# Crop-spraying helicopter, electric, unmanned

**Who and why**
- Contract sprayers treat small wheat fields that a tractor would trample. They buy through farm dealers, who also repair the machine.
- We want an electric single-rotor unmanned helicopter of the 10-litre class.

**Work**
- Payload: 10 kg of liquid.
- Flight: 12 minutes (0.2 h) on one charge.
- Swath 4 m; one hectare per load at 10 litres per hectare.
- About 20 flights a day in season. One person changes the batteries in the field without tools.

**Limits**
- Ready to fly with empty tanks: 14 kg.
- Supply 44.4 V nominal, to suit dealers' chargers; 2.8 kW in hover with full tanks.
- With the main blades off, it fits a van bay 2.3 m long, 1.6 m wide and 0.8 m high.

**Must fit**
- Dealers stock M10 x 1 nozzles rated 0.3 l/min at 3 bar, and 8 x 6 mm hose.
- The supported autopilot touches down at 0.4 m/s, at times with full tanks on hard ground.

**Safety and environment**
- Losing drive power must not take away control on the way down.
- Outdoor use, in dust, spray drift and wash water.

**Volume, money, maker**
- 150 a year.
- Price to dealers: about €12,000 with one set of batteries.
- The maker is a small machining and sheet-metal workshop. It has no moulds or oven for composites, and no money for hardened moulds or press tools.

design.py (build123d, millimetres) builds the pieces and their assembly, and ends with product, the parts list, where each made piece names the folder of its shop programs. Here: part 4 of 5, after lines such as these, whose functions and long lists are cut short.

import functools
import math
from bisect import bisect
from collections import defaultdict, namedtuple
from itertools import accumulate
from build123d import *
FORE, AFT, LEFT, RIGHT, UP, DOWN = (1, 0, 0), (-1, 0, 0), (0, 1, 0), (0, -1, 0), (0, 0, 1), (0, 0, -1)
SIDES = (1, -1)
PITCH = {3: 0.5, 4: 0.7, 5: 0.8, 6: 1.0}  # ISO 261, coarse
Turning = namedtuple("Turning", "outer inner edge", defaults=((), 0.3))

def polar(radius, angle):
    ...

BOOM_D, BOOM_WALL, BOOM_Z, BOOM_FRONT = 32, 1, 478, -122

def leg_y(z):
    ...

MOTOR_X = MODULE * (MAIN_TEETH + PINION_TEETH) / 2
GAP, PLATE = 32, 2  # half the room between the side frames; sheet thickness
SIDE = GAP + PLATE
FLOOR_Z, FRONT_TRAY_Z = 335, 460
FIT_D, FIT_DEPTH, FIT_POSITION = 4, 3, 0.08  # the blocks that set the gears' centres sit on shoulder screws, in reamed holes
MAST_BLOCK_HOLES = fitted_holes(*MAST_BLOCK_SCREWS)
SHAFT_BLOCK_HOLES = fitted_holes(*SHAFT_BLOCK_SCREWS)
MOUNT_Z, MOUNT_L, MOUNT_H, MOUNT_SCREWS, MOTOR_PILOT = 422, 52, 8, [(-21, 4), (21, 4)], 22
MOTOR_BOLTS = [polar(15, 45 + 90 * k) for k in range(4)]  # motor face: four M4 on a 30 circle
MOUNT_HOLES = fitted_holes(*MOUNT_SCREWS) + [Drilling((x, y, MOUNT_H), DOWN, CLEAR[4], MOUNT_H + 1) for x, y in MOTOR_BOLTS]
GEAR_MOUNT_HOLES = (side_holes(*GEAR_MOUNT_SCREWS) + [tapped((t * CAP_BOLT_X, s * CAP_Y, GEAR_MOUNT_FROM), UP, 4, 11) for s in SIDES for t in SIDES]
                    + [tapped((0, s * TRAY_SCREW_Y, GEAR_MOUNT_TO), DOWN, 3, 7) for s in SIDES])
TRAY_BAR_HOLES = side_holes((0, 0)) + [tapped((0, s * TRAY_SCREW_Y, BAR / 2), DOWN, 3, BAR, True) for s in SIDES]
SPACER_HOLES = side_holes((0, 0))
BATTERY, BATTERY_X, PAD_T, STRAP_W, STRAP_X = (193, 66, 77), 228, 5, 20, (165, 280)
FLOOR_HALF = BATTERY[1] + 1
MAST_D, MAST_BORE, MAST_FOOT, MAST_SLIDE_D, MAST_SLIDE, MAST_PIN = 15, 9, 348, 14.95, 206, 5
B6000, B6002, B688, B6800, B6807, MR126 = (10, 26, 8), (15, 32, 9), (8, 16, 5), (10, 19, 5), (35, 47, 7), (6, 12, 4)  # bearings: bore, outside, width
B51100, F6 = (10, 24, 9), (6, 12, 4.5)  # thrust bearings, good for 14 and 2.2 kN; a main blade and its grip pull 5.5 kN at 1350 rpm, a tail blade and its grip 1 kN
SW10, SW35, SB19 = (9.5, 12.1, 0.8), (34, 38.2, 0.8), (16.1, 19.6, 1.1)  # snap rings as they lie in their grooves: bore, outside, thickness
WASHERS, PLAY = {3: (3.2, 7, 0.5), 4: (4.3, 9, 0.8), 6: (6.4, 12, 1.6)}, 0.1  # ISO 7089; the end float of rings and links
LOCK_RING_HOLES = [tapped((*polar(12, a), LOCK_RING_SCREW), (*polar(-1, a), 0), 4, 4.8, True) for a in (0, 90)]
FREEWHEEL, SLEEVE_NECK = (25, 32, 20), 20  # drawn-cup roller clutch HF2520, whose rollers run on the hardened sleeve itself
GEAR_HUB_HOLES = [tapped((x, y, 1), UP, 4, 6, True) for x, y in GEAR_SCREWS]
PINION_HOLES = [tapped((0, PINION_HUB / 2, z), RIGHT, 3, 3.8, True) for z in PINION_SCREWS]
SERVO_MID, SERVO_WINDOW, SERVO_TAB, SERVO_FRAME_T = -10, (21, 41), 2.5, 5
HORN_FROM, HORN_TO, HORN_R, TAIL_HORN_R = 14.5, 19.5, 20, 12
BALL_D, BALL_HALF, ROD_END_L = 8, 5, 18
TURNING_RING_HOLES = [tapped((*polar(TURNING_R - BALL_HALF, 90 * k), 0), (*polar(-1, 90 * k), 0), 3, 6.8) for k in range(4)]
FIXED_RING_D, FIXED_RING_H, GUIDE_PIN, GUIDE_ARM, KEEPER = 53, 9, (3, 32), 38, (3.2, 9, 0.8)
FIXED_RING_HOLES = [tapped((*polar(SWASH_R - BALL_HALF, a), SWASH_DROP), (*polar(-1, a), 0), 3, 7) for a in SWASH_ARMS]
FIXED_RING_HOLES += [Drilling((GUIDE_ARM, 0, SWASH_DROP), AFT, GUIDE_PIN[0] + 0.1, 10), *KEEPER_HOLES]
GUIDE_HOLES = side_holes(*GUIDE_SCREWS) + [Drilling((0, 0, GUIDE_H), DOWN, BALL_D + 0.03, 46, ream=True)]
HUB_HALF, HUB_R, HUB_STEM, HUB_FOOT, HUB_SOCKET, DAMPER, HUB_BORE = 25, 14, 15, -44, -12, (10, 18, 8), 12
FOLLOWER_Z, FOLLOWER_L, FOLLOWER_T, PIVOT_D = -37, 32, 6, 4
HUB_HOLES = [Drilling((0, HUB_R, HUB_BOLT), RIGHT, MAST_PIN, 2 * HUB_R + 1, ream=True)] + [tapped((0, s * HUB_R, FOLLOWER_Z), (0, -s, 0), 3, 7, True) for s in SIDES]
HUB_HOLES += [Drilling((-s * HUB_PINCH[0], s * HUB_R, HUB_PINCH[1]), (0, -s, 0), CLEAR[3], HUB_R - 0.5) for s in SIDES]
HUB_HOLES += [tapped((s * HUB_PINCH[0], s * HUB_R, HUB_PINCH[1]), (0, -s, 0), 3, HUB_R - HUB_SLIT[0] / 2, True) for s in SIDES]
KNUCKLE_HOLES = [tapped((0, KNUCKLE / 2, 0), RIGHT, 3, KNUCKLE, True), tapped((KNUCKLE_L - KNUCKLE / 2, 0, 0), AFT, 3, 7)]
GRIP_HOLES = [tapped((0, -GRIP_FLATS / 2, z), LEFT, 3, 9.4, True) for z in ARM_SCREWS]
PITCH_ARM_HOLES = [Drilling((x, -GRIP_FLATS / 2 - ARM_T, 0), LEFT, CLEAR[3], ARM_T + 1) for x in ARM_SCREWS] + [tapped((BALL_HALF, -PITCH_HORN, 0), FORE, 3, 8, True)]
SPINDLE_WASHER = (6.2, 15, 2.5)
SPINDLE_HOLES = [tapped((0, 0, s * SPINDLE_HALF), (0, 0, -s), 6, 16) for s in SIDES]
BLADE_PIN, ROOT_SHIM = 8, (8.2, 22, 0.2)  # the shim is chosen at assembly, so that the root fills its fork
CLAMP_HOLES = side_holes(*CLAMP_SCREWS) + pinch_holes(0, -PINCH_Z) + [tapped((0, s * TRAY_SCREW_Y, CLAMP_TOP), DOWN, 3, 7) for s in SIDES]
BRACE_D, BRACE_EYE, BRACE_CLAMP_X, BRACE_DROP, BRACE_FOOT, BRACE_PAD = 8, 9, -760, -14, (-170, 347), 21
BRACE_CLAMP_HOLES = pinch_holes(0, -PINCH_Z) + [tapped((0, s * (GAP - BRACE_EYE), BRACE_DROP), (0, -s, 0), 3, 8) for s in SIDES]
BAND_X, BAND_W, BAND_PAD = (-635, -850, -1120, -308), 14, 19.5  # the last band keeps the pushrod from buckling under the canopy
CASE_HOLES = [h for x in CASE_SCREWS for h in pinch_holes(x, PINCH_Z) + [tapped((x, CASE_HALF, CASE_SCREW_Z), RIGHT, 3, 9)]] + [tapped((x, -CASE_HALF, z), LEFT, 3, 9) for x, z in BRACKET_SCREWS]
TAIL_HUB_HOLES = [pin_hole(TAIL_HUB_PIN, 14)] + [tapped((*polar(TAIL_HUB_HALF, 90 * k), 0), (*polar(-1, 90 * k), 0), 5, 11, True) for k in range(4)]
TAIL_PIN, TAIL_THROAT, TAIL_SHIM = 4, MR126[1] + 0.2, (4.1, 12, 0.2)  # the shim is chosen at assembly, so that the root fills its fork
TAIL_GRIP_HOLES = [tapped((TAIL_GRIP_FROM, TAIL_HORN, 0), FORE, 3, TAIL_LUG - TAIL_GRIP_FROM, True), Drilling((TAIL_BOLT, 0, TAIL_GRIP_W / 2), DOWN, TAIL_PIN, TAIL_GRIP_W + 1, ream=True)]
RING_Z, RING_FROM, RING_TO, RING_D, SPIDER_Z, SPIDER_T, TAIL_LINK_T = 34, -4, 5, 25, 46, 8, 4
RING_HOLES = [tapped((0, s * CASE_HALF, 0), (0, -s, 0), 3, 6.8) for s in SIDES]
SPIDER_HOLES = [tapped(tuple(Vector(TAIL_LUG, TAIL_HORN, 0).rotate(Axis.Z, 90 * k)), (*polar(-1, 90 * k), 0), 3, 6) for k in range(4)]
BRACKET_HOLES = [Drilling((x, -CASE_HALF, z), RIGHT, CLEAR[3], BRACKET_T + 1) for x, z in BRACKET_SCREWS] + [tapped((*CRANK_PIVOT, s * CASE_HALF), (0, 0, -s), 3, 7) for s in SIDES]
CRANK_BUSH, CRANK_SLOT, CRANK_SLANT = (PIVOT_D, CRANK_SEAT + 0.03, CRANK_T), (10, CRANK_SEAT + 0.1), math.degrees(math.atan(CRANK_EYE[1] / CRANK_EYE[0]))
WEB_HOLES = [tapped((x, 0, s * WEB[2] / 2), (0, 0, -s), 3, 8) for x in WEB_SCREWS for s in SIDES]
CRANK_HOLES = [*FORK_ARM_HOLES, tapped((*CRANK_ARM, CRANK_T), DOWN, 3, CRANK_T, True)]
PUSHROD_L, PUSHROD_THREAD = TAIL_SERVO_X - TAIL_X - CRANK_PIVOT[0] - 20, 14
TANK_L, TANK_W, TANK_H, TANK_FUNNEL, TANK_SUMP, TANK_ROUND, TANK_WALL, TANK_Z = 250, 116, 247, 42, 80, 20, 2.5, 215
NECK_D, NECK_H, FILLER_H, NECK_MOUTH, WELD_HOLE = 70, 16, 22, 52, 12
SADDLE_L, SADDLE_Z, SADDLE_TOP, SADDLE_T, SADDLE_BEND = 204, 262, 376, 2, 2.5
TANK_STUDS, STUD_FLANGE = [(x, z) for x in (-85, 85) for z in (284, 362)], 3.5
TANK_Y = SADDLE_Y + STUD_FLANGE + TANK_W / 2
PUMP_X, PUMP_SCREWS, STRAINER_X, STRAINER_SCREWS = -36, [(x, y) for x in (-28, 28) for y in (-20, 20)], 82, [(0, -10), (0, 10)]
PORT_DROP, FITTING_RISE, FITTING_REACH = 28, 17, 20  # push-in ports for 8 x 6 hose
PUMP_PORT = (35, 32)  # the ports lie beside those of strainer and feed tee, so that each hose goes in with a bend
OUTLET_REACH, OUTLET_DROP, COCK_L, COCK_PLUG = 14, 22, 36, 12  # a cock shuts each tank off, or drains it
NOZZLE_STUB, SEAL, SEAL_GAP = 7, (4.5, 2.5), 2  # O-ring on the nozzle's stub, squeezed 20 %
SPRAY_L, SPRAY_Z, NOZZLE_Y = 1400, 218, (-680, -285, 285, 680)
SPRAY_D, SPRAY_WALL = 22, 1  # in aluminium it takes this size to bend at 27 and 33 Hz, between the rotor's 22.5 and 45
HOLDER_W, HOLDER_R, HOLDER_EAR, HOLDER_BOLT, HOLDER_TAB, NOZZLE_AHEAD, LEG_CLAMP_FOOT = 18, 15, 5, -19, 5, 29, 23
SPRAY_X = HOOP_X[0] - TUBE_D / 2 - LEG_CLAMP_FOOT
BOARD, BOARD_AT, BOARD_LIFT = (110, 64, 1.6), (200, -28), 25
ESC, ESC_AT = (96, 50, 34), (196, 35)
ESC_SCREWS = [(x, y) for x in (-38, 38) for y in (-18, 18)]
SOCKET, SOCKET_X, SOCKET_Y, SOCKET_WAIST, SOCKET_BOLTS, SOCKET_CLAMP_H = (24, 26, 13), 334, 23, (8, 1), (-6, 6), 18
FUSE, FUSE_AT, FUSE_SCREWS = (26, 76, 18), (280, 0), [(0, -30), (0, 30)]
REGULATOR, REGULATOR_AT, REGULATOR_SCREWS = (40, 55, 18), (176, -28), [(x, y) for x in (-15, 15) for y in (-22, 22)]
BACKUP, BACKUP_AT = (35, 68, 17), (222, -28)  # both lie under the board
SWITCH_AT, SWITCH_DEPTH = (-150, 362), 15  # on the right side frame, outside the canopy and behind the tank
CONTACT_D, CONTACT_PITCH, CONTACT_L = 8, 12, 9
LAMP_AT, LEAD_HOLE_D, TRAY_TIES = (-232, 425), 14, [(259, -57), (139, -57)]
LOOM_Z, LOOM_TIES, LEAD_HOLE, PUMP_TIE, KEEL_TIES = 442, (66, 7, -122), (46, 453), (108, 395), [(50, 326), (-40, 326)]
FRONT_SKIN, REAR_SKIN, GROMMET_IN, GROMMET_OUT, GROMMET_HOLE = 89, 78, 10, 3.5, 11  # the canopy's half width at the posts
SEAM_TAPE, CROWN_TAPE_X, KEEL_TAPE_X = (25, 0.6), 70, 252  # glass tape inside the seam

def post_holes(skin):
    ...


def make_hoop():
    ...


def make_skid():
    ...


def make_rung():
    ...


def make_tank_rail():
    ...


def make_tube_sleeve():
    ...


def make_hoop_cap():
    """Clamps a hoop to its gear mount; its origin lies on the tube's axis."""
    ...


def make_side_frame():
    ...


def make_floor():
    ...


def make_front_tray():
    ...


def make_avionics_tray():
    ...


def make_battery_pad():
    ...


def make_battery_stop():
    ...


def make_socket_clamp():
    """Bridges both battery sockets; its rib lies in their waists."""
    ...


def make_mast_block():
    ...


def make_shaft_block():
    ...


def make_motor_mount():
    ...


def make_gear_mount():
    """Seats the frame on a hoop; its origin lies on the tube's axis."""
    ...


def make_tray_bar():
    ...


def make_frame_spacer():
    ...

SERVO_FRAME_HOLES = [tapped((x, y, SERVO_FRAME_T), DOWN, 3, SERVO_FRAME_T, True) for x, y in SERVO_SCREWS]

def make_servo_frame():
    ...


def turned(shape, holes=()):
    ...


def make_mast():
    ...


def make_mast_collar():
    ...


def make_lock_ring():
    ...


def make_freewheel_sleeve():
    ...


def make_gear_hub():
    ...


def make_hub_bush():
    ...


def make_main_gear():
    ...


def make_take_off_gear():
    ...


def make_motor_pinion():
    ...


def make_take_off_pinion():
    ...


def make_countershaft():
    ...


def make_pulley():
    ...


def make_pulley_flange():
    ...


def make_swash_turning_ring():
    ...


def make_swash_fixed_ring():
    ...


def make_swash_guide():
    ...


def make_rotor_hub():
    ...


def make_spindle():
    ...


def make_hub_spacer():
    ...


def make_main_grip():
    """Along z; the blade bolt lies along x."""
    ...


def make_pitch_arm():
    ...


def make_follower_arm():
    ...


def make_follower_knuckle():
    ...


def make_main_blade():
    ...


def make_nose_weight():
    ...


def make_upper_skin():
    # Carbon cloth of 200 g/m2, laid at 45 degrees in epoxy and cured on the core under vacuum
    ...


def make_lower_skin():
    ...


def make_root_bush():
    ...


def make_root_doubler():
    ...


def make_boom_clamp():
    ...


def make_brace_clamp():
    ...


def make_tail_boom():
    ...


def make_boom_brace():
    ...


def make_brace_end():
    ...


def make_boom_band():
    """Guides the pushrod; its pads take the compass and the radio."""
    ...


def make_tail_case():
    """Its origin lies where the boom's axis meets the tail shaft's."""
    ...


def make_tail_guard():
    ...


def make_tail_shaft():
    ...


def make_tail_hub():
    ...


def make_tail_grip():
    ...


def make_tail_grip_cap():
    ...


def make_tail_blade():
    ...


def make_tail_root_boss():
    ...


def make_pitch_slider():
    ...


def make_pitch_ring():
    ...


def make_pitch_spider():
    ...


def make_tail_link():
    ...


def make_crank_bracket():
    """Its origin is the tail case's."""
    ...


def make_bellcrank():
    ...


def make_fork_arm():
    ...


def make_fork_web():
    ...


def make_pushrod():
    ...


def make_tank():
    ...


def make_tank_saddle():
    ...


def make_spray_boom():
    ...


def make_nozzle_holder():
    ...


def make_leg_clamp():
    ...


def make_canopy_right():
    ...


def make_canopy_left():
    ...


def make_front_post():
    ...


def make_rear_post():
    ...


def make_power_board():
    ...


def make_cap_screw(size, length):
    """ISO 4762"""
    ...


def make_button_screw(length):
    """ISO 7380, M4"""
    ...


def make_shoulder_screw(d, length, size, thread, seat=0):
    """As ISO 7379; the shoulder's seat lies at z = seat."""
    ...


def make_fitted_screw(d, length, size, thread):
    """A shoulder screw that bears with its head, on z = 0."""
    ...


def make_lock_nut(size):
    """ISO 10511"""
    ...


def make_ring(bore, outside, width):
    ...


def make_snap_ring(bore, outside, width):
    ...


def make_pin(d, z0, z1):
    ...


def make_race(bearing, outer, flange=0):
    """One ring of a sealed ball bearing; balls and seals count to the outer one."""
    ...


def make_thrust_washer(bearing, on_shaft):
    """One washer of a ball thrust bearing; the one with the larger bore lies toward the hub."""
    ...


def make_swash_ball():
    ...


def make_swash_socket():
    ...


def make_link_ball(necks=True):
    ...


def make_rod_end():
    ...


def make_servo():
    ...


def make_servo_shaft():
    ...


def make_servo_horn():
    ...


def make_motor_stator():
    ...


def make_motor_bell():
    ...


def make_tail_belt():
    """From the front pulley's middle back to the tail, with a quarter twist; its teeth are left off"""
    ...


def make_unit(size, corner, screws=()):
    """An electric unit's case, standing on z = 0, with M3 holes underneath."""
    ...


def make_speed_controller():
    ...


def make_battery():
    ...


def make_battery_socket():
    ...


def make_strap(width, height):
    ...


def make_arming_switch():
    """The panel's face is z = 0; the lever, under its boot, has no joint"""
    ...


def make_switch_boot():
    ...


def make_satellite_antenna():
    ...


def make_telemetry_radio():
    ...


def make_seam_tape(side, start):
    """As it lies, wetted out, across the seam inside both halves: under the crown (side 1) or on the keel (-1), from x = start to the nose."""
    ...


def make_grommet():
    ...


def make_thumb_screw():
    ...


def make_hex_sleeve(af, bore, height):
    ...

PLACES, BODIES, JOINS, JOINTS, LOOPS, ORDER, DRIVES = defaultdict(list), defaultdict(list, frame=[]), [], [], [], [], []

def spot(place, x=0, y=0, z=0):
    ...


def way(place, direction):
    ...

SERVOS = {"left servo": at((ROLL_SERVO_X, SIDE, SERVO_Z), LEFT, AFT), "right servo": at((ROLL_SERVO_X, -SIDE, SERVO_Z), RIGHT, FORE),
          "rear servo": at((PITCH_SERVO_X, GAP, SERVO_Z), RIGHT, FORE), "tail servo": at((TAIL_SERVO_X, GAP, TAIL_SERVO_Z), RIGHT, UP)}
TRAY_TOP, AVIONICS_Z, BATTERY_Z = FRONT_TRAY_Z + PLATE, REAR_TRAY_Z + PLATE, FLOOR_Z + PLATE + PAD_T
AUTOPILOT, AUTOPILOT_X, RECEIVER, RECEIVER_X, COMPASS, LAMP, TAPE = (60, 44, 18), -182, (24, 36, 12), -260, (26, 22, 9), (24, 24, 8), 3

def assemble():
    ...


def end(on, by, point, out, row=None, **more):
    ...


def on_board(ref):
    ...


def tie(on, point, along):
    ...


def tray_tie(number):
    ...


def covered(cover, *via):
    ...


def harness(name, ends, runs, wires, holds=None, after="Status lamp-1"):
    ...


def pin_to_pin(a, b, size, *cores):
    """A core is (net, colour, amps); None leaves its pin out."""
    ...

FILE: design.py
def power_wiring():
    heavy, hover = "AWG8 silicone", 63
    nose, back, level = ESC_AT[0] + ESC[0] / 2, ESC_AT[0] - ESC[0] / 2, TRAY_TOP + SOCKET[2] / 2
    plus, low, high, minus = (end(f"Battery socket-{k}", "solder", (SOCKET_X - SOCKET[0] / 2, side * SOCKET_Y + s * CONTACT_PITCH / 2, level), AFT) for k, side in enumerate(SIDES, 1) for s in SIDES)

    def terminal(x, y, z, out, row=None, **more):
        return end("Main fuse-1", "screw", (FUSE_AT[0] + x, FUSE_AT[1] + y, TRAY_TOP + z), out, row, **more)

    def regulator(x):
        return end("Servo regulator-1", "lead", (REGULATOR_AT[0] + x, REGULATOR_AT[1] - REGULATOR[1] / 2, TRAY_TOP + 9), RIGHT, FORE)

    yield harness("Series link", {"low": low, "high": high}, [["low", 58, [SOCKET_X - 32, 0, level], "high"]], pin_to_pin("low", "high", heavy, ("MID", "black", hover)))
    for name, cup, net, colour in (("plus", plus, "VBAT", "red"), ("minus", minus, "GND", "black")):
        yield harness(f"Battery {name}", {"cup": cup, "box": terminal(FUSE[0] / 2, cup["at"][1], SOCKET[2] / 2, FORE)}, [["cup", 26, "box"]], pin_to_pin("cup", "box", heavy, (net, colour, hover)))
    for name, s, net, colour in (("plus", 1, "VMOTOR", "red"), ("minus", -1, "GND", "black")):
        yield harness(f"Motor {name}", {"esc": end("Speed controller-1", "lead", (nose, ESC_AT[1] + 15 * s, TRAY_TOP + 22), FORE), "box": terminal(2, 15 * s - 8, FUSE[2], UP)},
                      [["esc", 81, [274, 15 * s + 14, TRAY_TOP + 38], "box"]], pin_to_pin("esc", "box", heavy, (net, colour, hover)))
    yield harness("Board supply", {"box": terminal(-7, -33, FUSE[2], UP, FORE, pitch=5), "J1": on_board("J1")}, [covered("sleeve", "box", 75, [262, -36, 524], "J1")],
                  pin_to_pin("box", "J1", "AWG20 silicone", ("GND", "black", 0.7), ("VTAP", "red", 0.7)))
    yield harness("Regulator supply", {"box": terminal(0, -FUSE[1] / 2, 9, RIGHT, FORE, pitch=5), "regulator": regulator(12)},
                  [covered("sleeve", "box", 39, "edge", 85, [222, -70, FRONT_TRAY_Z - 3], "regulator")], pin_to_pin("box", "regulator", "AWG18 silicone", ("VREG", "red", 1.6), ("GND", "black", 1.6)),
                  {"edge": tray_tie(0)})
    yield harness("Regulator lead", {"regulator": regulator(-6), "J9": on_board("J9")}, [covered("sleeve", "regulator", 145, [176, -70, 492], [205, -46, 514], [238, -22, 524], "J9")],
                  pin_to_pin("regulator", "J9", "AWG16 silicone", ("GND", "black", 8), ("+8V4", "red", 8)))
    yield harness("Backup lead", {"pack": end("Backup battery-1", "lead", (BACKUP_AT[0] + 8, BACKUP_AT[1] - BACKUP[1] / 2, TRAY_TOP + 10), RIGHT, FORE), "J10": on_board("J10")},
                  [covered("sleeve", "pack", 140, [230, -74, 492], [228, -44, 524], [238, -16, 534], "J10")], pin_to_pin("pack", "J10", "AWG16 silicone", ("GND", "black", 8), ("VBACKUP", "red", 8)))
    yield harness("Motor phases", {"esc": end("Speed controller-1", "bullet", (back, ESC_AT[1] + 10, TRAY_TOP + 12), AFT, LEFT, pitch=10, amps=150, mm2=10),  # 8 mm contacts
                                   "motor": end("Motor stator-1", "lead", (MOTOR_X, 29, MOUNT_Z + MOUNT_H + 7), LEFT, AFT, pitch=6.5)},
                  [["esc", 105, [104, 72, 458], "motor"]], pin_to_pin("esc", "motor", heavy, ("U", "red", 52), ("V", "black", 52), ("W", "blue", 52)))
    for k, s in enumerate(SIDES, 1):
        yield harness(f"Battery lead {k}", {"pack": end(f"Battery-{k}", "lead", (BATTERY_X + BATTERY[0] / 2, s * 26, BATTERY_Z + 62), FORE, RIGHT, pitch=CONTACT_PITCH),
                                            "plug": end(f"Battery plug-{k}", "solder", (SOCKET_X + 1.5 * SOCKET[0], s * SOCKET_Y, level), FORE, RIGHT, pitch=CONTACT_PITCH)},
                      [["pack", 145, [390, s * 25, 434], "plug"]], pin_to_pin("pack", "plug", heavy, (("VBAT", "MID")[k - 1], "red", hover), (("MID", "GND")[k - 1], "black", hover)), after="Battery plug-2")

def control_wiring():
    left, right, out, (hole_x, hole_z) = "Side frame-1", "Side frame-2", SIDE + 4, LEAD_HOLE
    servos = {"left": ("J3", "Cyclic servo-2"), "right": ("J4", "Cyclic servo-1"), "rear": ("J5", "Cyclic servo-3"), "tail": ("J6", "Tail servo-1")}
    ends, wires = {"J8": on_board("J8"), "pilot": pilot_socket(18, 9)}, []
    for name, (ref, unit) in servos.items():
        seat = SERVOS[f"{name} servo"]
        ends |= {ref: on_board(ref), name: end(unit, "lead", spot(seat, 0, SERVO_MID - 20, -21), list(way(seat, RIGHT)), list(way(seat, FORE)))}
        wires += pin_to_pin(ref, name, "AWG22", (name.upper(), "orange", 0.01)) + pin_to_pin(ref, name, "AWG20", None, (f"+8V_{name.upper()}", "red", 2), ("GND", "brown", 2))
    pulses = zip(("LEFT", "RIGHT", "REAR", "TAIL"), ("white", "yellow", "green", "blue"), [0.01] * 4)
    wires += pin_to_pin("J8", "pilot", "AWG26", *pulses, None, ("GND", "black", 0.6), ("+8V_PILOT", "red", 0.6), ("VSENSE", "violet", 0.01), ("PUMP", "grey", 0.01))
    ends["arming"] = end("Arming switch-1", "solder", (SWITCH_AT[0], SWITCH_DEPTH - SIDE, SWITCH_AT[1]), LEFT, UP, pitch=4.7)
    wires += [["DEMAND", "pilot.5", "arming.1", "AWG26 orange", 0.01], ["THROTTLE", "arming.2", "J8.5", "AWG26 orange", 0.01]]
    holds = {"fan": {"at": [124, -out - 1, 510], "along": [-0.6, 0, -0.8]}, "down": tie(right, (117, -out, 462), DOWN), "across": tie("Frame spacer-4", (hole_x - 5, -20, hole_z), LEFT),
             **{f"r{k}": tie(right, (x, -out if k == 0 else 2 - out, LOOM_Z), AFT) for k, x in enumerate(LOOM_TIES)},
             **{f"l{k}": tie(left, (x, out - 1.5, LOOM_Z), AFT) for k, x in enumerate(LOOM_TIES) if k}}
    runs = [*[[ref, 122 - 16 * k, [156, -8 - 4 * k, 532 - 3 * k], "fan"] for k, (ref, _) in enumerate(servos.values())], ["J8", 50, [142, -34, 520], "fan"],
            covered("braid", "fan", 52, "down", 65, "r0", 61, "r1", 131, "r2", 105, [-160, -42, 490], "pilot"), covered("braid", "r0", 41, [hole_x, -GAP - 1, hole_z], "across"),
            ["across", 29, [44, -8, 458], "right"], ["across", 43, "left"], covered("braid", "across", 105, [hole_x, GAP + 1, hole_z], "l1"), ["l1", 60, "rear"], ["l1", 131, "l2", 46, "tail"],
            covered("sleeve", "r2", 115, [-146, -39, 418], [-150, -28, 396], [-150, -8, 376], "arming")]
    yield harness("Servo loom", ends, runs, wires, holds)
    yield harness("Throttle", {"J7": on_board("J7"), "esc": end("Speed controller-1", "lead", (ESC_AT[0] - ESC[0] / 2, ESC_AT[1] - 19, TRAY_TOP + 22), AFT, LEFT)},
                  [covered("bonded", "J7", 80, [156, -12, 509], [137, 6, 494], "esc")], pin_to_pin("J7", "esc", "AWG22", ("THROTTLE", "white", 0.01), ("+8V_PILOT", "red", 0.02), ("GND", "black", 0.02)))
    holds = {"edge": tray_tie(1), "high": tie(right, (PUMP_TIE[0], -SIDE - 2, PUMP_TIE[1]), DOWN), **{f"keel{k}": tie(right, (x, -SIDE - 2.2, z), AFT) for k, (x, z) in enumerate(KEEL_TIES)}}
    yield harness("Pump lead", {"J2": on_board("J2"), "pump": end("Pump-1", "lead", (PUMP_X, -52, SADDLE_Z - PORT_DROP), RIGHT, FORE)},
                  [covered("sleeve", "J2", 85, [164, -62, 512], [158, -68, 480], "edge", 90, [116, -56, 445], "high", 104, "keel0", 92, "keel1", 120, [-52, -50, 305], [-40, -66, 262], "pump")],
                  pin_to_pin("J2", "pump", "AWG20", ("PUMP_HIGH", "red", 2.1), ("PUMP_LOW", "black", 2.1)), holds)


def pilot_socket(x, pins):
    return end("Autopilot-1", f"JST GH {pins}", (AUTOPILOT_X + x, -AUTOPILOT[1] / 2, AVIONICS_Z + TAPE + 9), RIGHT, FORE)


def avionics_wiring():
    supply, ground = ("+5V", "red", 0.2), ("GND", "black", 0.2)
    bus = supply, ("CAN_H", "yellow", 0.05), ("CAN_L", "green", 0.05), ground
    yield harness("Receiver lead", {"pilot": end("Autopilot-1", "JST GH 3", (AUTOPILOT_X - AUTOPILOT[0] / 2, 10, AVIONICS_Z + TAPE + 9), AFT, LEFT),
                                    "receiver": end("Receiver-1", "JST GH 3", (RECEIVER_X + RECEIVER[0] / 2, -8, AVIONICS_Z + 6), FORE, LEFT)},
                  [["pilot", 40, "receiver"]], pin_to_pin("pilot", "receiver", "AWG26", supply, ("SBUS", "white", 0.01), ground))
    yield harness("Lamp lead", {"pilot": pilot_socket(4, 2), "lamp": end("Status lamp-1", "lead", (LAMP_AT[0], -SIDE - 4, LAMP_AT[1] + LAMP[1] / 2), UP, FORE)},
                  [covered("twisted", "pilot", 110, [-195, -42, 495], "lamp")], pin_to_pin("pilot", "lamp", "AWG26", ("LAMP", "red", 0.1), ground))
    y, z = polar(BOOM_D / 2 + 2.2, 130)
    holds = {f"t{k}": tie("Tail boom-1", (x, y, BOOM_Z + z), AFT) for k, x in enumerate((-350, -465, -580, -700, -800))}
    compass_z = BOOM_Z + BAND_PAD + COMPASS[2] / 2
    yield harness("Boom loom", {"can": pilot_socket(-7, 4), "serial": pilot_socket(-20, 6), "compass": end("Compass-1", "JST GH 4", (BAND_X[0] + COMPASS[0] / 2, 0, compass_z), FORE, LEFT),
                                "radio": end("Telemetry radio-1", "JST GH 6", (BAND_X[1] + 11, -BAND_PAD - 5.5, BOOM_Z + 8), FORE, UP)},
                  [["can", 80, [-205, -42, 514], "tray"], ["serial", 60, [-212, -35, 512], "tray"], covered("braid", "tray", 110, [BAND_X[3], -20, BOOM_Z + 22], "t0", 117, "t1", 117, "t2"), covered("twisted", "t2", 45, "compass"),
                   covered("braid", "t2", 130, [BAND_X[0], -18, BOOM_Z + 19], "t3", 105, [BRACE_CLAMP_X, -17, BOOM_Z + 19], "t4", 41, "radio")],
                  pin_to_pin("can", "compass", "AWG26", *bus) + pin_to_pin("serial", "radio", "AWG26", supply, ("TX>RX", "white", 0.01), ("RX>TX", "blue", 0.01), None, None, ground),
                  holds | {"tray": {"by": "tape", "on": "Avionics tray-1", "at": [-250, -27, AVIONICS_Z + 2.2], "along": AFT}})
    yield harness("Satellite lead", {"compass": end("Compass-1", "JST GH 4", (BAND_X[0] - COMPASS[0] / 2, 0, compass_z), AFT, LEFT),
                                     "antenna": end("Satellite antenna-1", "lead", (BRACE_CLAMP_X + 26, 0, BOOM_Z + BRACE_PAD + 3), FORE, LEFT)},
                  [covered("twisted", "compass", 88, "antenna")], pin_to_pin("compass", "antenna", "AWG26", *bus))


def hose(name, start, finish, *via, holds=None):
    ends = {key: end(on, "fitting", point, out) for key, (on, point, out) in (("a", start), ("b", finish))}
    return {"name": name, "after": "Status lamp-1", "ends": ends, "holds": holds or {}, "runs": [["a", *via, "b"]], "cables": [{"kind": "black PU hose 8x6", "d": 8, "from": "a", "to": "b"}]}


def hoses():
    port_z, line_x, line_z, (inner, outer) = SADDLE_Z - PORT_DROP, SPRAY_X + NOZZLE_AHEAD, SPRAY_Z + HOLDER_TAB / 2 + FITTING_RISE, NOZZLE_Y[2:]
    beside, above = polar(SPRAY_D / 2 + 4.2, 45)
    yield hose("Pump inlet", ("Strainer-1", (STRAINER_X - 24, 0, port_z), AFT), ("Pump-1", (PUMP_X + PUMP_PORT[0], PUMP_PORT[1], port_z), FORE), 71)
    yield hose("Pump outlet", ("Pump-1", (PUMP_X - PUMP_PORT[0], PUMP_PORT[1], port_z), AFT), ("Feed tee-1", (line_x + FITTING_REACH, 0, line_z), FORE), 73)
    for s, side, tank, fitting in ((1, "left", 1, 2), (-1, "right", 2, 1)):
        def port(on, y, facing):
            return on, (line_x, s * (y + facing * FITTING_REACH), line_z), (0, s * facing, 0)

        yield hose(f"Suction hose {side}", (f"Tank cock-{tank}", (OUTLET_REACH + COCK_L, s * TANK_Y, TANK_Z - OUTLET_DROP), FORE), ("Strainer-1", (STRAINER_X, s * 28, port_z), (0, s, 0)), 175)
        yield hose(f"Inner boom hose {side}", port("Feed tee-1", 0, 1), port(f"Nozzle tee-{fitting}", inner, -1), 252, [line_x + 17, s * leg_y(line_z), line_z])
        yield hose(f"Outer boom hose {side}", port(f"Nozzle tee-{fitting}", inner, 1), port(f"Nozzle elbow-{fitting}", outer, -1), 116, "near", 131, "far", 116,
                   holds={name: tie("Spray boom-1", (SPRAY_X + beside, s * ((inner + outer) / 2 + y), SPRAY_Z + above), (0, s, 0)) for name, y in (("near", -65), ("far", 65))})


# ================================================================ Parts list
ALU, ALU_7075, ACETAL = "aluminium 6061-T6", "aluminium 7075-T6", "acetal (POM)"
ALLOY_STEEL, CASE_STEEL = "alloy steel 42CrMo4", "case-hardening steel 16MnCr5"
WHITE, GREEN, BLUE, BLACK, BRIGHT = "#f2efe8 paint", "#4fd676 paint", "#4a5cc0 anodised aluminium", "#1e1e20 anodised aluminium", "aluminium"
BLACK_PLASTIC, NICKEL, BLACKENED = "black plastic", "nickel", "blackened steel"
COCK = "quarter-turn shut-off valve with stops, detent and FKM seals, M10 x 1 to push-in 8 mm"


def thread(male, d, start, end, pitch=None):
    """Between two points, or two heights on the z axis."""
    start, end = (list(p) if hasattr(p, "__iter__") else [0, 0, p] for p in (start, end))
    return {"male": male, "d": d, "pitch": pitch or PITCH[d], "from": start, "to": end}


def feet(screws, depth=7):
    return [thread(False, 3, (x, y, 0), (x, y, depth)) for x, y in screws]


def made(folder, material, finish, holes=(), threads=()):
    threads = [*threads, *[thread(False, h.tap, h.at, Vector(h.at) + Vector(h.along) * h.tap_depth) for h in holes if h.tap]]
    return {"folder": folder, "material": material, "finish": finish, **({"threads": threads} if threads else {})}


def bought(name, finish=None, grams=None, threads=None, **more):
    return {key: value for key, value in dict(bought=name, finish=finish, grams=grams, threads=threads, **more).items() if value}


PIECES = {
    "Hoop": made("hoop", ALU, WHITE),
    "Rung": made("rung", ALU, WHITE),
    "Tank rail": made("tank_rail", ALU, WHITE),
    "Skid": made("skid", ALU, WHITE),
    "Tube sleeve": made("tube_sleeve", ALU, WHITE),
    "Hoop cap": made("hoop_cap", ALU, BRIGHT),
    "Side frame": made("side_frame", ALU_7075, BLACK),
    "Floor": made("floor", ALU_7075, BLACK),
    "Front tray": made("front_tray", ALU_7075, BLACK),
    "Avionics tray": made("avionics_tray", ALU_7075, BLACK),
    "Battery pad": made("battery_pad", "rubber EPDM", "black rubber"),
    "Battery stop": made("battery_stop", "PA12", BLACK_PLASTIC),
    "Socket clamp": made("socket_clamp", "PA12", BLACK_PLASTIC),
    "Mast block": made("mast_block", ALU, BRIGHT, MAST_BLOCK_HOLES),
    "Shaft block": made("shaft_block", ALU, BRIGHT, SHAFT_BLOCK_HOLES),
    "Motor mount": made("motor_mount", ALU, BRIGHT, MOUNT_HOLES),
    "Gear mount": made("gear_mount", ALU, BRIGHT, GEAR_MOUNT_HOLES),
    "Tray bar": made("tray_bar", ALU, BRIGHT, TRAY_BAR_HOLES),
    "Frame spacer": made("frame_spacer", ALU, BRIGHT, SPACER_HOLES),
    "Servo frame": made("servo_frame", ALU, BRIGHT, SERVO_FRAME_HOLES),
    "Mast": made("mast", ALLOY_STEEL, NICKEL),
    "Lock ring": made("lock_ring", ALU_7075, BRIGHT, LOCK_RING_HOLES),
    "Mast collar": made("mast_collar", ALU_7075, BRIGHT),
    "Freewheel sleeve": made("freewheel_sleeve", CASE_STEEL, BLACKENED),
    "Gear hub": made("gear_hub", ALU_7075, BRIGHT, GEAR_HUB_HOLES),
    "Hub bush": made("hub_bush", "phosphor bronze", "bronze"),
    "Main gear": made("main_gear", ACETAL, "white plastic"),
    "Take-off gear": made("take_off_gear", ACETAL, "white plastic"),
    "Motor pinion": made("motor_pinion", CASE_STEEL, BLACKENED, PINION_HOLES),
    "Take-off pinion": made("take_off_pinion", ALU_7075, BRIGHT),
    "Countershaft": made("countershaft", ALLOY_STEEL, NICKEL),
    "Pulley": made("pulley", ALU_7075, BRIGHT),
    "Pulley flange": made("pulley_flange", ALU_7075, BRIGHT),
    "Swash turning ring": made("swash_turning_ring", ALU_7075, BLUE, TURNING_RING_HOLES),
    "Swash fixed ring": made("swash_fixed_ring", ALU_7075, BLUE, FIXED_RING_HOLES),
    "Swash guide": made("swash_guide", ACETAL, BLACK_PLASTIC, GUIDE_HOLES),
    "Rotor hub": made("rotor_hub", ALU_7075, BLUE, HUB_HOLES),
    "Spindle": made("spindle", ALLOY_STEEL, NICKEL, SPINDLE_HOLES),
    "Hub spacer": made("hub_spacer", "brass C360", "brass"),
    "Main grip": made("main_grip", ALU_7075, BLUE, GRIP_HOLES),
    "Pitch arm": made("pitch_arm", ALU_7075, BLUE, PITCH_ARM_HOLES),
    "Follower arm": made("follower_arm", ACETAL, BLACK_PLASTIC),
    "Follower knuckle": made("follower_knuckle", ALU, BLUE, KNUCKLE_HOLES),
    "Main blade": made("main_blade", "spruce", "spruce"),
    "Nose weight": made("nose_weight", "brass C360", "brass"),
    "Upper skin": made("upper_skin", "fabric", WHITE),
    "Lower skin": made("lower_skin", "fabric", WHITE),
    "Root doubler": made("root_doubler", ALU, WHITE),
    "Root bush": made("root_bush", ALU_7075, BRIGHT),
    "Boom clamp": made("boom_clamp", ALU, BLACK, CLAMP_HOLES),
    "Brace clamp": made("brace_clamp", ALU, BLACK, BRACE_CLAMP_HOLES),
    "Tail boom": made("tail_boom", ALU, BLACK),
    "Boom brace": made("boom_brace", ALU, BLACK),
    "Brace end": made("brace_end", ALU, BLACK),
    "Boom band": made("boom_band", "PA12", "light grey plastic"),
    "Tail case": made("tail_case", ALU, BLUE, CASE_HOLES),
    "Tail guard": made("tail_guard", ALU_7075, WHITE),
    "Tail shaft": made("tail_shaft", ALLOY_STEEL, NICKEL),
    "Tail hub": made("tail_hub", ALU_7075, BLUE, TAIL_HUB_HOLES),
    "Tail grip": made("tail_grip", ALU_7075, BLUE, TAIL_GRIP_HOLES),
    "Tail grip cap": made("tail_grip_cap", ALU, BLACK),
    "Tail blade": made("tail_blade", "phenolic laminate", BLACK_PLASTIC),
    "Tail root boss": made("tail_root_boss", ALU, BLACK),
    "Pitch slider": made("pitch_slider", "phosphor bronze", "bronze"),
    "Pitch ring": made("pitch_ring", ALU_7075, BLUE, RING_HOLES),
    "Pitch spider": made("pitch_spider", ALU_7075, BLUE, SPIDER_HOLES),
    "Tail link": made("tail_link", ACETAL, BLACK_PLASTIC),
    "Crank bracket": made("crank_bracket", ALU, BLUE, BRACKET_HOLES),
    "Bellcrank": made("bellcrank", ALU_7075, BLACK, CRANK_HOLES),
    "Fork arm": made("fork_arm", ALU_7075, BLACK),
    "Fork web": made("fork_web", ALU, BLACK, WEB_HOLES),
    "Pushrod": made("pushrod", "stainless steel 304", "stainless steel", threads=[thread(True, 3, z, z + s * PUSHROD_THREAD) for z, s in ((0, 1), (PUSHROD_L, -1))]),
    "Tank": made("tank", "HDPE", "white plastic"),
    "Tank saddle": made("tank_saddle", "aluminium 5052-H32", BRIGHT),
    "Spray boom": made("spray_boom", ALU, BLACK),
    "Nozzle holder": made("nozzle_holder", "PA12", BLACK_PLASTIC),
    "Leg clamp": made("leg_clamp", "PA12", BLACK_PLASTIC),
    "Canopy right": made("canopy_right", "ABS", GREEN),
    "Canopy left": made("canopy_left", "ABS", GREEN),
    "Front post": made("front_post", ALU_7075, BRIGHT, post_holes(FRONT_SKIN)),
    "Rear post": made("rear_post", ALU_7075, BRIGHT, post_holes(REAR_SKIN)),
    "Power board": made("power_board", "FR4", "green plastic"),
    "Screw M3x8, thread lock": bought("ISO4762 M3x8"),
    "Screw M3x10, thread lock": bought("ISO4762 M3x10"),
    "Screw M3x12, thread lock": bought("ISO4762 M3x12"),
    "Screw M3x16, thread lock": bought("ISO4762 M3x16"),
    "Screw M3x20, thread lock": bought("ISO4762 M3x20"),
    "Screw M3x25, thread lock": bought("ISO4762 M3x25"),
    "Screw M4x12, thread lock": bought("ISO4762 M4x12"),
    "Screw M4x16, thread lock": bought("ISO4762 M4x16"),
    "Screw M4x25, thread lock": bought("ISO4762 M4x25"),
    "Screw M4x30, thread lock": bought("ISO4762 M4x30"),
    "Spindle screw, 12.9, thread lock": bought("ISO4762 M6x16"),
    "Lock nut M3": bought("ISO10511 M3"),
    "Lock nut M4": bought("ISO10511 M4"),
    "Lock nut M6": bought("ISO10511 M6"),
    "Rail screw": bought("ISO7380 M4x25"),
    "Washer M3": bought("ISO7089 M3"),
    "Washer M4": bought("ISO7089 M4"),
    "Washer M6": bought("ISO7089 M6"),
    "Set screw, thread lock": bought("ISO4026 M4x4"),
    "Link rod M3x16": bought("ROD M3x16"),
    "Link rod M3x50": bought("ROD M3x50"),
    "Link rod M3x60": bought("ROD M3x60"),
    "Guide pin": bought("ISO2338 3x32"),
    "Spring pin": bought("spring pin ISO 8752 3 x 14", "steel", 0.6),
    "Clamp insert": bought("INSERT M4x8"),
    "Feed tee nut": bought("ISO4035 M10x1"),
    "Pivot screw, thread lock": bought("shoulder screw 4 x 6, M3", "steel", 1.7, [thread(True, 3, 0, -5)]),
    "Short pivot screw, thread lock": bought("shoulder screw 4 x 4, M3", "steel", 1.5, [thread(True, 3, 0, -5)]),
    "Tail spindle, thread lock": bought("shoulder screw ISO 7379 6 x 16, M5, 12.9", "steel", 7.3, [thread(True, 5, 0, -9.5)]),
    "Blade bolt": bought("shoulder screw ISO 7379 8 x 35, M6, 12.9", "steel", 21, [thread(True, 6, -35, -46)]),
    "Tail blade bolt": bought("shoulder screw 4 x 16, M3, 12.9", "steel", 2.7, [thread(True, 3, -16, -23)]),
    "Hub bolt": bought("shoulder screw 5 x 25, M4, 12.9", "steel", 6.3, [thread(True, 4, -25, -33)]),
    "Gear bolt": bought("shoulder screw 5 x 30, M4, 12.9", "steel", 7, [thread(True, 4, -30, -38)]),
    "Fitted screw, thread lock": bought("shoulder screw 4 x 4, M3 x 7, 12.9", "steel", 1.6, [thread(True, 3, -4, -11)]),
    "Bearing 6000 inner ring": bought("BEARING 6000"),
    "Bearing 6000 outer ring": bought("BEARING 6000"),
    "Bearing 6002 inner ring": bought("BEARING 6002"),
    "Bearing 6002 outer ring": bought("BEARING 6002"),
    "Bearing 688 inner ring": bought("BEARING 688"),
    "Bearing 688 outer ring": bought("BEARING 688"),
    "Bearing 6800 inner ring": bought("BEARING 6800"),
    "Bearing 6800 outer ring": bought("BEARING 6800"),
    "Bearing 6807 inner ring": bought("sealed ball bearing 6807-2RS 35 x 47 x 7", "steel", 10),
    "Bearing 6807 outer ring": bought("sealed ball bearing 6807-2RS 35 x 47 x 7", "steel", 19),
    "Bearing MR126 inner ring": bought("sealed ball bearing MR126-2RS 6 x 12 x 4", "steel", 0.5),
    "Bearing MR126 outer ring": bought("sealed ball bearing MR126-2RS 6 x 12 x 4", "steel", 1.2),
    "Bearing F688 inner ring": bought("sealed flanged ball bearing F688-2RS 8 x 16 x 5", "steel", 1.2),
    "Bearing F688 outer ring": bought("sealed flanged ball bearing F688-2RS 8 x 16 x 5", "steel", 3.2),
    "Thrust bearing housing washer": bought("thrust ball bearing 51100 10 x 24 x 9", "steel", 10),
    "Thrust bearing shaft washer": bought("thrust ball bearing 51100 10 x 24 x 9", "steel", 10),
    "Tail thrust bearing housing washer": bought("thrust ball bearing F6-12M 6 x 12 x 4.5", "steel", 1),
    "Tail thrust bearing shaft washer": bought("thrust ball bearing F6-12M 6 x 12 x 4.5", "steel", 1),
    "Tail bearing shim": bought("shim ring 9 x 12 x 0.5", "steel", 0.1),
    "Tail hub shim": bought("shim ring 6 x 7.8 x 1", "steel", 0.1),
    "Root shim": bought("shim ring 8.2 x 22 x 0.2, from a set of 0.1 to 0.5", "stainless steel", 0.5),
    "Tail root shim": bought("shim ring 4.1 x 12 x 0.2, from a set of 0.1 to 0.5", "stainless steel", 0.2),
    "Spindle washer": bought("hardened washer 6.2 x 15 x 2.5", "steel", 2.9),
    "Keeper washer": bought("large washer ISO 7093 3.2 x 9 x 0.8", "stainless steel", 0.35),
    "Swash snap ring": bought("single-turn spiral retaining ring (circlip) 35 x 0.8 for shafts", "stainless steel", 1.4, flexible=True),
    "Slider snap ring": bought("snap ring (circlip) SW10 for shafts", "steel", 0.3, flexible=True),
    "Bore snap ring": bought("snap ring (circlip) SB19 for bores", "steel", 0.8, flexible=True),
    "Fork bush": bought("oiled sintered bronze bush 4 x 6 x 6", "bronze", 0.7),
    "Freewheel": bought("drawn-cup roller clutch HF2520 with inner ring 20 x 25, 66 N m", "steel", 58),
    "Damper": bought("rotor head damper bush 10 x 18 x 8, 90 Shore A", "black rubber", 1.7, material="rubber NBR"),
    "Swash ball": bought("spherical plain bearing GEG15C 15 x 30 x 16", "steel", 28),
    "Swash socket": bought("spherical plain bearing GEG15C 15 x 30 x 16", "steel", 18),
    "Rod end": bought("rod end M3 with 8 mm ball", BLACK_PLASTIC, 0.7, [thread(False, 3, (ROD_END_L, 0, 0), (8, 0, 0))], material="PA6-GF30"),
    "Rod end ball": bought("rod end M3 with 8 mm ball", "stainless steel", 1.8),
    "Cyclic servo": bought("brushless servo 40 x 20, 8 V, 3.5 N m, steel gears, potentiometer, sealed", BLACK, 70),
    "Cyclic servo shaft": bought("brushless servo 40 x 20, 8 V, 3.5 N m, steel gears, potentiometer, sealed", "steel", 4, [thread(False, 3, HORN_TO - 2, HORN_TO - 9)]),
    "Tail servo": bought("brushless tail servo 40 x 20, 8 V, 2 N m, steel gears, potentiometer, sealed", BLACK, 70),
    "Tail servo shaft": bought("brushless tail servo 40 x 20, 8 V, 2 N m, steel gears, potentiometer, sealed", "steel", 4, [thread(False, 3, HORN_TO - 2, HORN_TO - 9)]),
    "Servo horn": bought("aluminium servo horn, 25-tooth spline", BLUE, 3, [thread(False, 3, (r, 0, HORN_FROM), (r, 0, HORN_TO)) for r in (TAIL_HORN_R, HORN_R)], material=ALU_7075),
    "Motor stator": bought("brushless outrunner motor 5055, 330 rpm/V, 44.4 V, 3200 W, 6000 W peak", BRIGHT, 540, [thread(False, 4, (x, y, 0), (x, y, 9)) for x, y in MOTOR_BOLTS]),
    "Motor bell": bought("brushless outrunner motor 5055, 330 rpm/V, 44.4 V, 3200 W, 6000 W peak", BLACKENED, 330),
    "Tail belt": bought("toothed belt HTD 2350-5M-9", "black rubber", 80, material="rubber CR"),
    "Speed controller": bought("brushless speed controller 200 A, 14S, with governor", BLACK, 330, feet(ESC_SCREWS)),
    "Battery": bought("lithium polymer battery 6S 22.2 V 16 Ah, with balance lead", "dark grey plastic", 1900),
    "Battery strap": bought("hook-and-loop strap 20 x 500", "black fabric", 10, material="fabric"),
    "Backup battery": bought("lithium polymer receiver battery 2S 7.4 V 1.5 Ah, 25 C discharge, with protection board 30 A and thermistor", "dark grey plastic", 90),
    "Backup strap": bought("hook-and-loop strap 20 x 150", "black fabric", 3, material="fabric"),
    "Backup pad": bought("self-adhesive damping foam pad 35 x 68 x 3", "grey foam", 2, material="foam"),
    "Servo regulator": bought("sealed switching regulator (BEC), 14S to 8.4 V, 20 A, with current limit", BLACK, 75, feet(REGULATOR_SCREWS)),
    "Arming switch": bought("sealed toggle switch, on-off, 28 V 3 A, gold contacts, bush M6 x 0.75", BLACK_PLASTIC, 5, [thread(True, 6, -PLATE, 5, 0.75)]),
    "Switch boot": bought("toggle switch boot with nut M6 x 0.75", "black rubber", 1.5, [thread(False, 6, 0, 5.5, 0.75)]),
    "Battery socket": bought("anti-spark battery socket QS8-S, 110 A, 180 A peak", BLACK_PLASTIC, 18),
    "Board spacer": bought("hexagon spacer M3 x 25, aluminium", BRIGHT, 1.3, [thread(False, 3, 0, BOARD_LIFT)]),
    "Damping pad": bought("self-adhesive damping foam pad 60 x 44 x 3", "grey foam", 2, material="foam"),
    "Autopilot": bought("helicopter autopilot with inertial sensors and barometer, 8 V 3 W", "dark grey plastic", 60),
    "Receiver": bought("radio receiver 2.4 GHz, 5 V", BLACK_PLASTIC, 12),
    "Compass": bought("compass module, CAN, 5 V", BLACK_PLASTIC, 10),
    "Satellite antenna": bought("GNSS receiver with antenna, CAN, 5 V", "white plastic", 30),
    "Telemetry radio": bought("telemetry radio 900 MHz with whip antenna, 5 V", "white plastic", 25),
    "Status lamp": bought("status LED module, 5 V 0.5 W", "white plastic", 8),
    "Canopy grommet": bought("canopy grommet 6 x 11 x 14", "black rubber", 1.8, material="rubber EPDM"),
    "Crown tape": bought("woven glass tape 25 x 530, laid in methacrylate adhesive", "white fabric", 13, material="fabric"),
    "Keel tape": bought("woven glass tape 25 x 325, laid in methacrylate adhesive", "white fabric", 8, material="fabric"),
    "Thumb screw": bought("knurled thumb screw with collar DIN 464 M3 x 12", "stainless steel", 3.9, [thread(True, 3, -5, -17)]),
    "Skid plug": bought("ribbed tube plug 16 x 1.5", "white plastic", 1.5, material="TPE"),
    "Boom plug": bought("ribbed tube plug 22 x 1", BLACK_PLASTIC, 2.5, material="TPE"),
    "Tank cap": bought("vented canister cap 70 mm with seal", "white plastic", 40, [thread(False, NECK_D, -20, 0, 3)], material="HDPE"),
    "Tank stud": bought("spin-weld boss with stainless stud M6", "white plastic", 5, [thread(True, 6, STUD_FLANGE, STUD_FLANGE + 11)], material="HDPE"),
    "Tank outlet": bought("spin-weld outlet elbow, M10 x 1 female", BLACK_PLASTIC, 8,
                          [thread(False, 10, (OUTLET_REACH, 0, -OUTLET_DROP), (OUTLET_REACH - NOZZLE_STUB - 1, 0, -OUTLET_DROP), 1)], material="HDPE"),
    "Tank cock": bought(COCK, BLACK_PLASTIC, 9, [thread(True, 10, (0, 0, 0), (-NOZZLE_STUB, 0, 0), 1)], material="PP"),
    "Cock plug": bought(COCK, BLACK_PLASTIC, 3, material="PP"),
    "Strainer": bought("suction strainer 80 mesh with two inlets, push-in 8 mm", BLACK_PLASTIC, 40, feet(STRAINER_SCREWS, -8)),
    "Pump": bought("brushless diaphragm pump 12 V 25 W, 1.5 l/min, 4 bar, with a bypass relief valve set to 3.2 bar", "dark grey plastic", 320, feet(PUMP_SCREWS, -8)),
    "Nozzle": bought("hollow-cone nozzle 0.3 l/min at 3 bar, with anti-drip valve, M10 x 1", BLACK_PLASTIC, 28, [thread(True, 10, 0, HOLDER_TAB + NOZZLE_STUB, 1)], material=ACETAL),
    "Nozzle tee": bought("push-in tee 8 mm, M10 x 1 female", BLACK_PLASTIC, 12, [thread(False, 10, 0, NOZZLE_STUB + SEAL_GAP, 1)], material=ACETAL),
    "Nozzle elbow": bought("push-in elbow 8 mm, M10 x 1 female", "light grey plastic", 9, [thread(False, 10, 0, NOZZLE_STUB + SEAL_GAP, 1)], material=ACETAL),
    "Feed tee": bought("push-in tee 8 mm with mounting stud M10 x 1", BLACK_PLASTIC, 14, [thread(True, 10, 0, -HOLDER_TAB - 6, 1)], material=ACETAL),
    "Pinion screw, thread lock": bought("ISO4026 M3x4"),
    "Post stud, thread lock": bought("ISO4026 M3x16"),
    "Nozzle seal": bought("ORING 4.5x2.5", material="rubber FKM"),
    "Lead grommet": bought("cable grommet 11 x 14 x 17, for 2 mm sheet", "black rubber", 0.6, material="rubber EPDM"),
    "Main fuse": bought("covered fuse box 58 V with return bar, and fuses of 150 A, 7.5 A and 5 A", BLACK_PLASTIC, 70, feet(FUSE_SCREWS)),
    "Guide ball": bought("link ball 8 mm without necks, bore 3", "brass", 1.7),
    "Battery plug": bought("anti-spark battery plug QS8-S, 110 A, 180 A peak", BLACK_PLASTIC, 14),
    "Filler neck": bought("spin-weld filler neck 70 mm", "white plastic", 16, [thread(True, NECK_D, FILLER_H, 2, 3)], material="HDPE"),
}


def copies(piece, shape):
    return [place * shape for place in PLACES[piece]]


if __name__ == "__main__":
    assemble()
    assembly = Compound(children=[
        *copies("Hoop", make_hoop()),  # Hoop
        *copies("Rung", make_rung()),  # Rung
        *copies("Tank rail", make_tank_rail()),  # Tank rail
        *copies("Skid", make_skid()),  # Skid
        *copies("Tube sleeve", make_tube_sleeve()),  # Tube sleeve
        *copies("Hoop cap", make_hoop_cap()),  # Hoop cap
        *copies("Side frame", make_side_frame()),  # Side frame
        *copies("Floor", make_floor()),  # Floor
        *copies("Front tray", make_front_tray()),  # Front tray
        *copies("Avionics tray", make_avionics_tray()),  # Avionics tray
        *copies("Battery pad", make_battery_pad()),  # Battery pad
        *copies("Battery stop", make_battery_stop()),  # Battery stop
        *copies("Socket clamp", make_socket_clamp()),  # Socket clamp
        *copies("Mast block", make_mast_block()),  # Mast block
        *copies("Shaft block", make_shaft_block()),  # Shaft block
        *copies("Motor mount", make_motor_mount()),  # Motor mount
        *copies("Gear mount", make_gear_mount()),  # Gear mount
        *copies("Tray bar", make_tray_bar()),  # Tray bar
        *copies("Frame spacer", make_frame_spacer()),  # Frame spacer
        *copies("Servo frame", make_servo_frame()),  # Servo frame
        *copies("Mast", make_mast()),  # Mast
        *copies("Lock ring", make_lock_ring()),  # Lock ring
        *copies("Mast collar", make_mast_collar()),  # Mast collar
        *copies("Freewheel sleeve", make_freewheel_sleeve()),  # Freewheel sleeve
        *copies("Gear hub", make_gear_hub()),  # Gear hub
        *copies("Hub bush", make_hub_bush()),  # Hub bush
        *copies("Main gear", make_main_gear()),  # Main gear
        *copies("Take-off gear", make_take_off_gear()),  # Take-off gear
        *copies("Motor pinion", make_motor_pinion()),  # Motor pinion
        *copies("Take-off pinion", make_take_off_pinion()),  # Take-off pinion
        *copies("Countershaft", make_countershaft()),  # Countershaft
        *copies("Pulley", make_pulley()),  # Pulley
        *copies("Pulley flange", make_pulley_flange()),  # Pulley flange
        *copies("Swash turning ring", make_swash_turning_ring()),  # Swash turning ring
        *copies("Swash fixed ring", make_swash_fixed_ring()),  # Swash fixed ring
        *copies("Swash guide", make_swash_guide()),  # Swash guide
        *copies("Rotor hub", make_rotor_hub()),  # Rotor hub
        *copies("Spindle", make_spindle()),  # Spindle
        *copies("Hub spacer", make_hub_spacer()),  # Hub spacer
        *copies("Main grip", make_main_grip()),  # Main grip
        *copies("Pitch arm", make_pitch_arm()),  # Pitch arm
        *copies("Follower arm", make_follower_arm()),  # Follower arm
        *copies("Follower knuckle", make_follower_knuckle()),  # Follower knuckle
        *copies("Main blade", make_main_blade()),  # Main blade
        *copies("Nose weight", make_nose_weight()),  # Nose weight
        *copies("Upper skin", make_upper_skin()),  # Upper skin
        *copies("Lower skin", make_lower_skin()),  # Lower skin
        *copies("Root doubler", make_root_doubler()),  # Root doubler
        *copies("Root bush", make_root_bush()),  # Root bush
        *copies("Boom clamp", make_boom_clamp()),  # Boom clamp
        *copies("Brace clamp", make_brace_clamp()),  # Brace clamp
        *copies("Tail boom", make_tail_boom()),  # Tail boom
        *copies("Boom brace", make_boom_brace()),  # Boom brace
        *copies("Brace end", make_brace_end()),  # Brace end
        *copies("Boom band", make_boom_band()),  # Boom band
        *copies("Tail case", make_tail_case()),  # Tail case
        *copies("Tail guard", make_tail_guard()),  # Tail guard
        *copies("Tail shaft", make_tail_shaft()),  # Tail shaft
        *copies("Tail hub", make_tail_hub()),  # Tail hub
        *copies("Tail grip", make_tail_grip()),  # Tail grip
        *copies("Tail grip cap", make_tail_grip_cap()),  # Tail grip cap
        *copies("Tail blade", make_tail_blade()),  # Tail blade
        *copies("Tail root boss", make_tail_root_boss()),  # Tail root boss
        *copies("Pitch slider", make_pitch_slider()),  # Pitch slider
        *copies("Pitch ring", make_pitch_ring()),  # Pitch ring
        *copies("Pitch spider", make_pitch_spider()),  # Pitch spider
        *copies("Tail link", make_tail_link()),  # Tail link
        *copies("Crank bracket", make_crank_bracket()),  # Crank bracket
        *copies("Bellcrank", make_bellcrank()),  # Bellcrank
        *copies("Fork arm", make_fork_arm()),  # Fork arm
        *copies("Fork web", make_fork_web()),  # Fork web
        *copies("Pushrod", make_pushrod()),  # Pushrod
        *copies("Tank", make_tank()),  # Tank
        *copies("Tank saddle", make_tank_saddle()),  # Tank saddle
        *copies("Spray boom", make_spray_boom()),  # Spray boom
        *copies("Nozzle holder", make_nozzle_holder()),  # Nozzle holder
        *copies("Leg clamp", make_leg_clamp()),  # Leg clamp
        *copies("Canopy right", make_canopy_right()),  # Canopy right
        *copies("Canopy left", make_canopy_left()),  # Canopy left
        *copies("Front post", make_front_post()),  # Front post
        *copies("Rear post", make_rear_post()),  # Rear post
        *copies("Power board", make_power_board()),  # Power board
        *copies("Screw M3x8, thread lock", make_cap_screw(3, 8)),  # Screw M3x8, thread lock
        *copies("Screw M3x10, thread lock", make_cap_screw(3, 10)),  # Screw M3x10, thread lock
        *copies("Screw M3x12, thread lock", make_cap_screw(3, 12)),  # Screw M3x12, thread lock
        *copies("Screw M3x16, thread lock", make_cap_screw(3, 16)),  # Screw M3x16, thread lock
        *copies("Screw M3x20, thread lock", make_cap_screw(3, 20)),  # Screw M3x20, thread lock
        *copies("Screw M3x25, thread lock", make_cap_screw(3, 25)),  # Screw M3x25, thread lock
        *copies("Screw M4x12, thread lock", make_cap_screw(4, 12)),  # Screw M4x12, thread lock
        *copies("Screw M4x16, thread lock", make_cap_screw(4, 16)),  # Screw M4x16, thread lock
        *copies("Screw M4x25, thread lock", make_cap_screw(4, 25)),  # Screw M4x25, thread lock
        *copies("Screw M4x30, thread lock", make_cap_screw(4, 30)),  # Screw M4x30, thread lock
        *copies("Spindle screw, 12.9, thread lock", make_cap_screw(6, 16)),  # Spindle screw, 12.9, thread lock
        *copies("Lock nut M3", make_lock_nut(3)),  # Lock nut M3
        *copies("Lock nut M4", make_lock_nut(4)),  # Lock nut M4
        *copies("Lock nut M6", make_lock_nut(6)),  # Lock nut M6
        *copies("Rail screw", make_button_screw(25)),  # Rail screw
        *copies("Washer M3", make_ring(*WASHERS[3])),  # Washer M3
        *copies("Washer M4", make_ring(*WASHERS[4])),  # Washer M4
        *copies("Washer M6", make_ring(*WASHERS[6])),  # Washer M6
        *copies("Set screw, thread lock", make_pin(4, -4, 0)),  # Set screw, thread lock
        *copies("Link rod M3x16", make_pin(3, -16, 0)),  # Link rod M3x16
        *copies("Link rod M3x50", make_pin(3, -50, 0)),  # Link rod M3x50
        *copies("Link rod M3x60", make_pin(3, -60, 0)),  # Link rod M3x60
        *copies("Guide pin", make_pin(GUIDE_PIN[0], 0, GUIDE_PIN[1])),  # Guide pin
        *copies("Spring pin", make_pin(3.04, -7, 7)),  # Spring pin
        *copies("Clamp insert", turned(Turning([(5, -8, 0)], [(4, -8, 0)], 0))),  # Clamp insert
        *copies("Feed tee nut", make_hex_sleeve(16, 10, 5)),  # Feed tee nut

        *copies("Pivot screw, thread lock", make_shoulder_screw(PIVOT_D, FOLLOWER_T + 2 * PLAY, 3, 5)),  # Pivot screw, thread lock
        *copies("Short pivot screw, thread lock", make_shoulder_screw(PIVOT_D, TAIL_LINK_T + 2 * PLAY, 3, 5)),  # Short pivot screw, thread lock
        *copies("Tail spindle, thread lock", make_shoulder_screw(MR126[0], 16, 5, 9.5)),  # Tail spindle, thread lock
        *copies("Blade bolt", make_fitted_screw(BLADE_PIN, 35, 6, 11)),  # Blade bolt
        *copies("Tail blade bolt", make_fitted_screw(TAIL_PIN, 16, 3, 7)),  # Tail blade bolt
        *copies("Hub bolt", make_fitted_screw(MAST_PIN, 25, 4, 8)),  # Hub bolt
        *copies("Gear bolt", make_fitted_screw(MAST_PIN, 30, 4, 8)),  # Gear bolt
        *copies("Fitted screw, thread lock", make_fitted_screw(FIT_D, 4, 3, 7)),  # Fitted screw, thread lock
        *copies("Bearing 6000 inner ring", make_race(B6000, False)),  # Bearing 6000 inner ring
        *copies("Bearing 6000 outer ring", make_race(B6000, True)),  # Bearing 6000 outer ring
        *copies("Bearing 6002 inner ring", make_race(B6002, False)),  # Bearing 6002 inner ring
        *copies("Bearing 6002 outer ring", make_race(B6002, True)),  # Bearing 6002 outer ring
        *copies("Bearing 688 inner ring", make_race(B688, False)),  # Bearing 688 inner ring
        *copies("Bearing 688 outer ring", make_race(B688, True)),  # Bearing 688 outer ring
        *copies("Bearing 6800 inner ring", make_race(B6800, False)),  # Bearing 6800 inner ring
        *copies("Bearing 6800 outer ring", make_race(B6800, True)),  # Bearing 6800 outer ring
        *copies("Bearing 6807 inner ring", make_race(B6807, False)),  # Bearing 6807 inner ring
        *copies("Bearing 6807 outer ring", make_race(B6807, True)),  # Bearing 6807 outer ring
        *copies("Bearing MR126 inner ring", make_race(MR126, False)),  # Bearing MR126 inner ring
        *copies("Bearing MR126 outer ring", make_race(MR126, True)),  # Bearing MR126 outer ring
        *copies("Bearing F688 inner ring", make_race(B688, False)),  # Bearing F688 inner ring
        *copies("Bearing F688 outer ring", make_race(B688, True, 18)),  # Bearing F688 outer ring
        *copies("Thrust bearing housing washer", make_thrust_washer(B51100, False)),  # Thrust bearing housing washer
        *copies("Thrust bearing shaft washer", make_thrust_washer(B51100, True)),  # Thrust bearing shaft washer
        *copies("Tail thrust bearing housing washer", make_thrust_washer(F6, False)),  # Tail thrust bearing housing washer
        *copies("Tail thrust bearing shaft washer", make_thrust_washer(F6, True)),  # Tail thrust bearing shaft washer
        *copies("Tail bearing shim", make_ring(9, 12, 0.5)),  # Tail bearing shim
        *copies("Tail hub shim", make_ring(6, 7.8, 1)),  # Tail hub shim
        *copies("Root shim", make_ring(*ROOT_SHIM)),  # Root shim
        *copies("Tail root shim", make_ring(*TAIL_SHIM)),  # Tail root shim
        *copies("Spindle washer", make_ring(*SPINDLE_WASHER)),  # Spindle washer
        *copies("Keeper washer", make_ring(*KEEPER)),  # Keeper washer
        *copies("Swash snap ring", make_snap_ring(*SW35)),  # Swash snap ring
        *copies("Slider snap ring", make_snap_ring(*SW10)),  # Slider snap ring
        *copies("Bore snap ring", make_snap_ring(*SB19)),  # Bore snap ring
        *copies("Fork bush", make_ring(*CRANK_BUSH)),  # Fork bush
        *copies("Freewheel", make_ring(*FREEWHEEL)),  # Freewheel
        *copies("Damper", make_ring(*DAMPER)),  # Damper
        *copies("Swash ball", make_swash_ball()),  # Swash ball
        *copies("Swash socket", make_swash_socket()),  # Swash socket
        *copies("Rod end", make_rod_end()),  # Rod end
        *copies("Rod end ball", make_link_ball()),  # Rod end ball
        *copies("Cyclic servo", make_servo()),  # Cyclic servo
        *copies("Cyclic servo shaft", make_servo_shaft()),  # Cyclic servo shaft
        *copies("Tail servo", make_servo()),  # Tail servo
        *copies("Tail servo shaft", make_servo_shaft()),  # Tail servo shaft
        *copies("Servo horn", make_servo_horn()),  # Servo horn
        *copies("Motor stator", make_motor_stator()),  # Motor stator
        *copies("Motor bell", make_motor_bell()),  # Motor bell
        *copies("Tail belt", make_tail_belt()),  # Tail belt
        *copies("Speed controller", make_speed_controller()),  # Speed controller
        *copies("Battery", make_battery()),  # Battery
        *copies("Battery strap", make_strap(2 * FLOOR_HALF, PLATE + PAD_T + BATTERY[2])),  # Battery strap
        *copies("Backup battery", make_unit(BACKUP, 3)),  # Backup battery
        *copies("Backup strap", make_strap(BACKUP[0], PLATE + TAPE + BACKUP[2])),  # Backup strap
        *copies("Backup pad", make_unit((*BACKUP[:2], TAPE), 3)),  # Backup pad
        *copies("Servo regulator", make_unit(REGULATOR, 3, REGULATOR_SCREWS)),  # Servo regulator
        *copies("Arming switch", make_arming_switch()),  # Arming switch
        *copies("Switch boot", make_switch_boot()),  # Switch boot
        *copies("Battery socket", make_battery_socket()),  # Battery socket
        *copies("Board spacer", make_hex_sleeve(5.5, 3, BOARD_LIFT)),  # Board spacer
        *copies("Damping pad", make_unit((*AUTOPILOT[:2], TAPE), 4)),  # Damping pad
        *copies("Autopilot", make_unit(AUTOPILOT, 4)),  # Autopilot
        *copies("Receiver", make_unit(RECEIVER, 3)),  # Receiver
        *copies("Compass", make_unit(COMPASS, 4)),  # Compass
        *copies("Satellite antenna", make_satellite_antenna()),  # Satellite antenna
        *copies("Telemetry radio", make_telemetry_radio()),  # Telemetry radio
        *copies("Status lamp", make_unit(LAMP, 6)),  # Status lamp
        *copies("Canopy grommet", make_grommet()),  # Canopy grommet
        *copies("Crown tape", make_seam_tape(1, CROWN_TAPE_X)),  # Crown tape
        *copies("Keel tape", make_seam_tape(-1, KEEL_TAPE_X)),  # Keel tape
        *copies("Thumb screw", make_thumb_screw()),  # Thumb screw
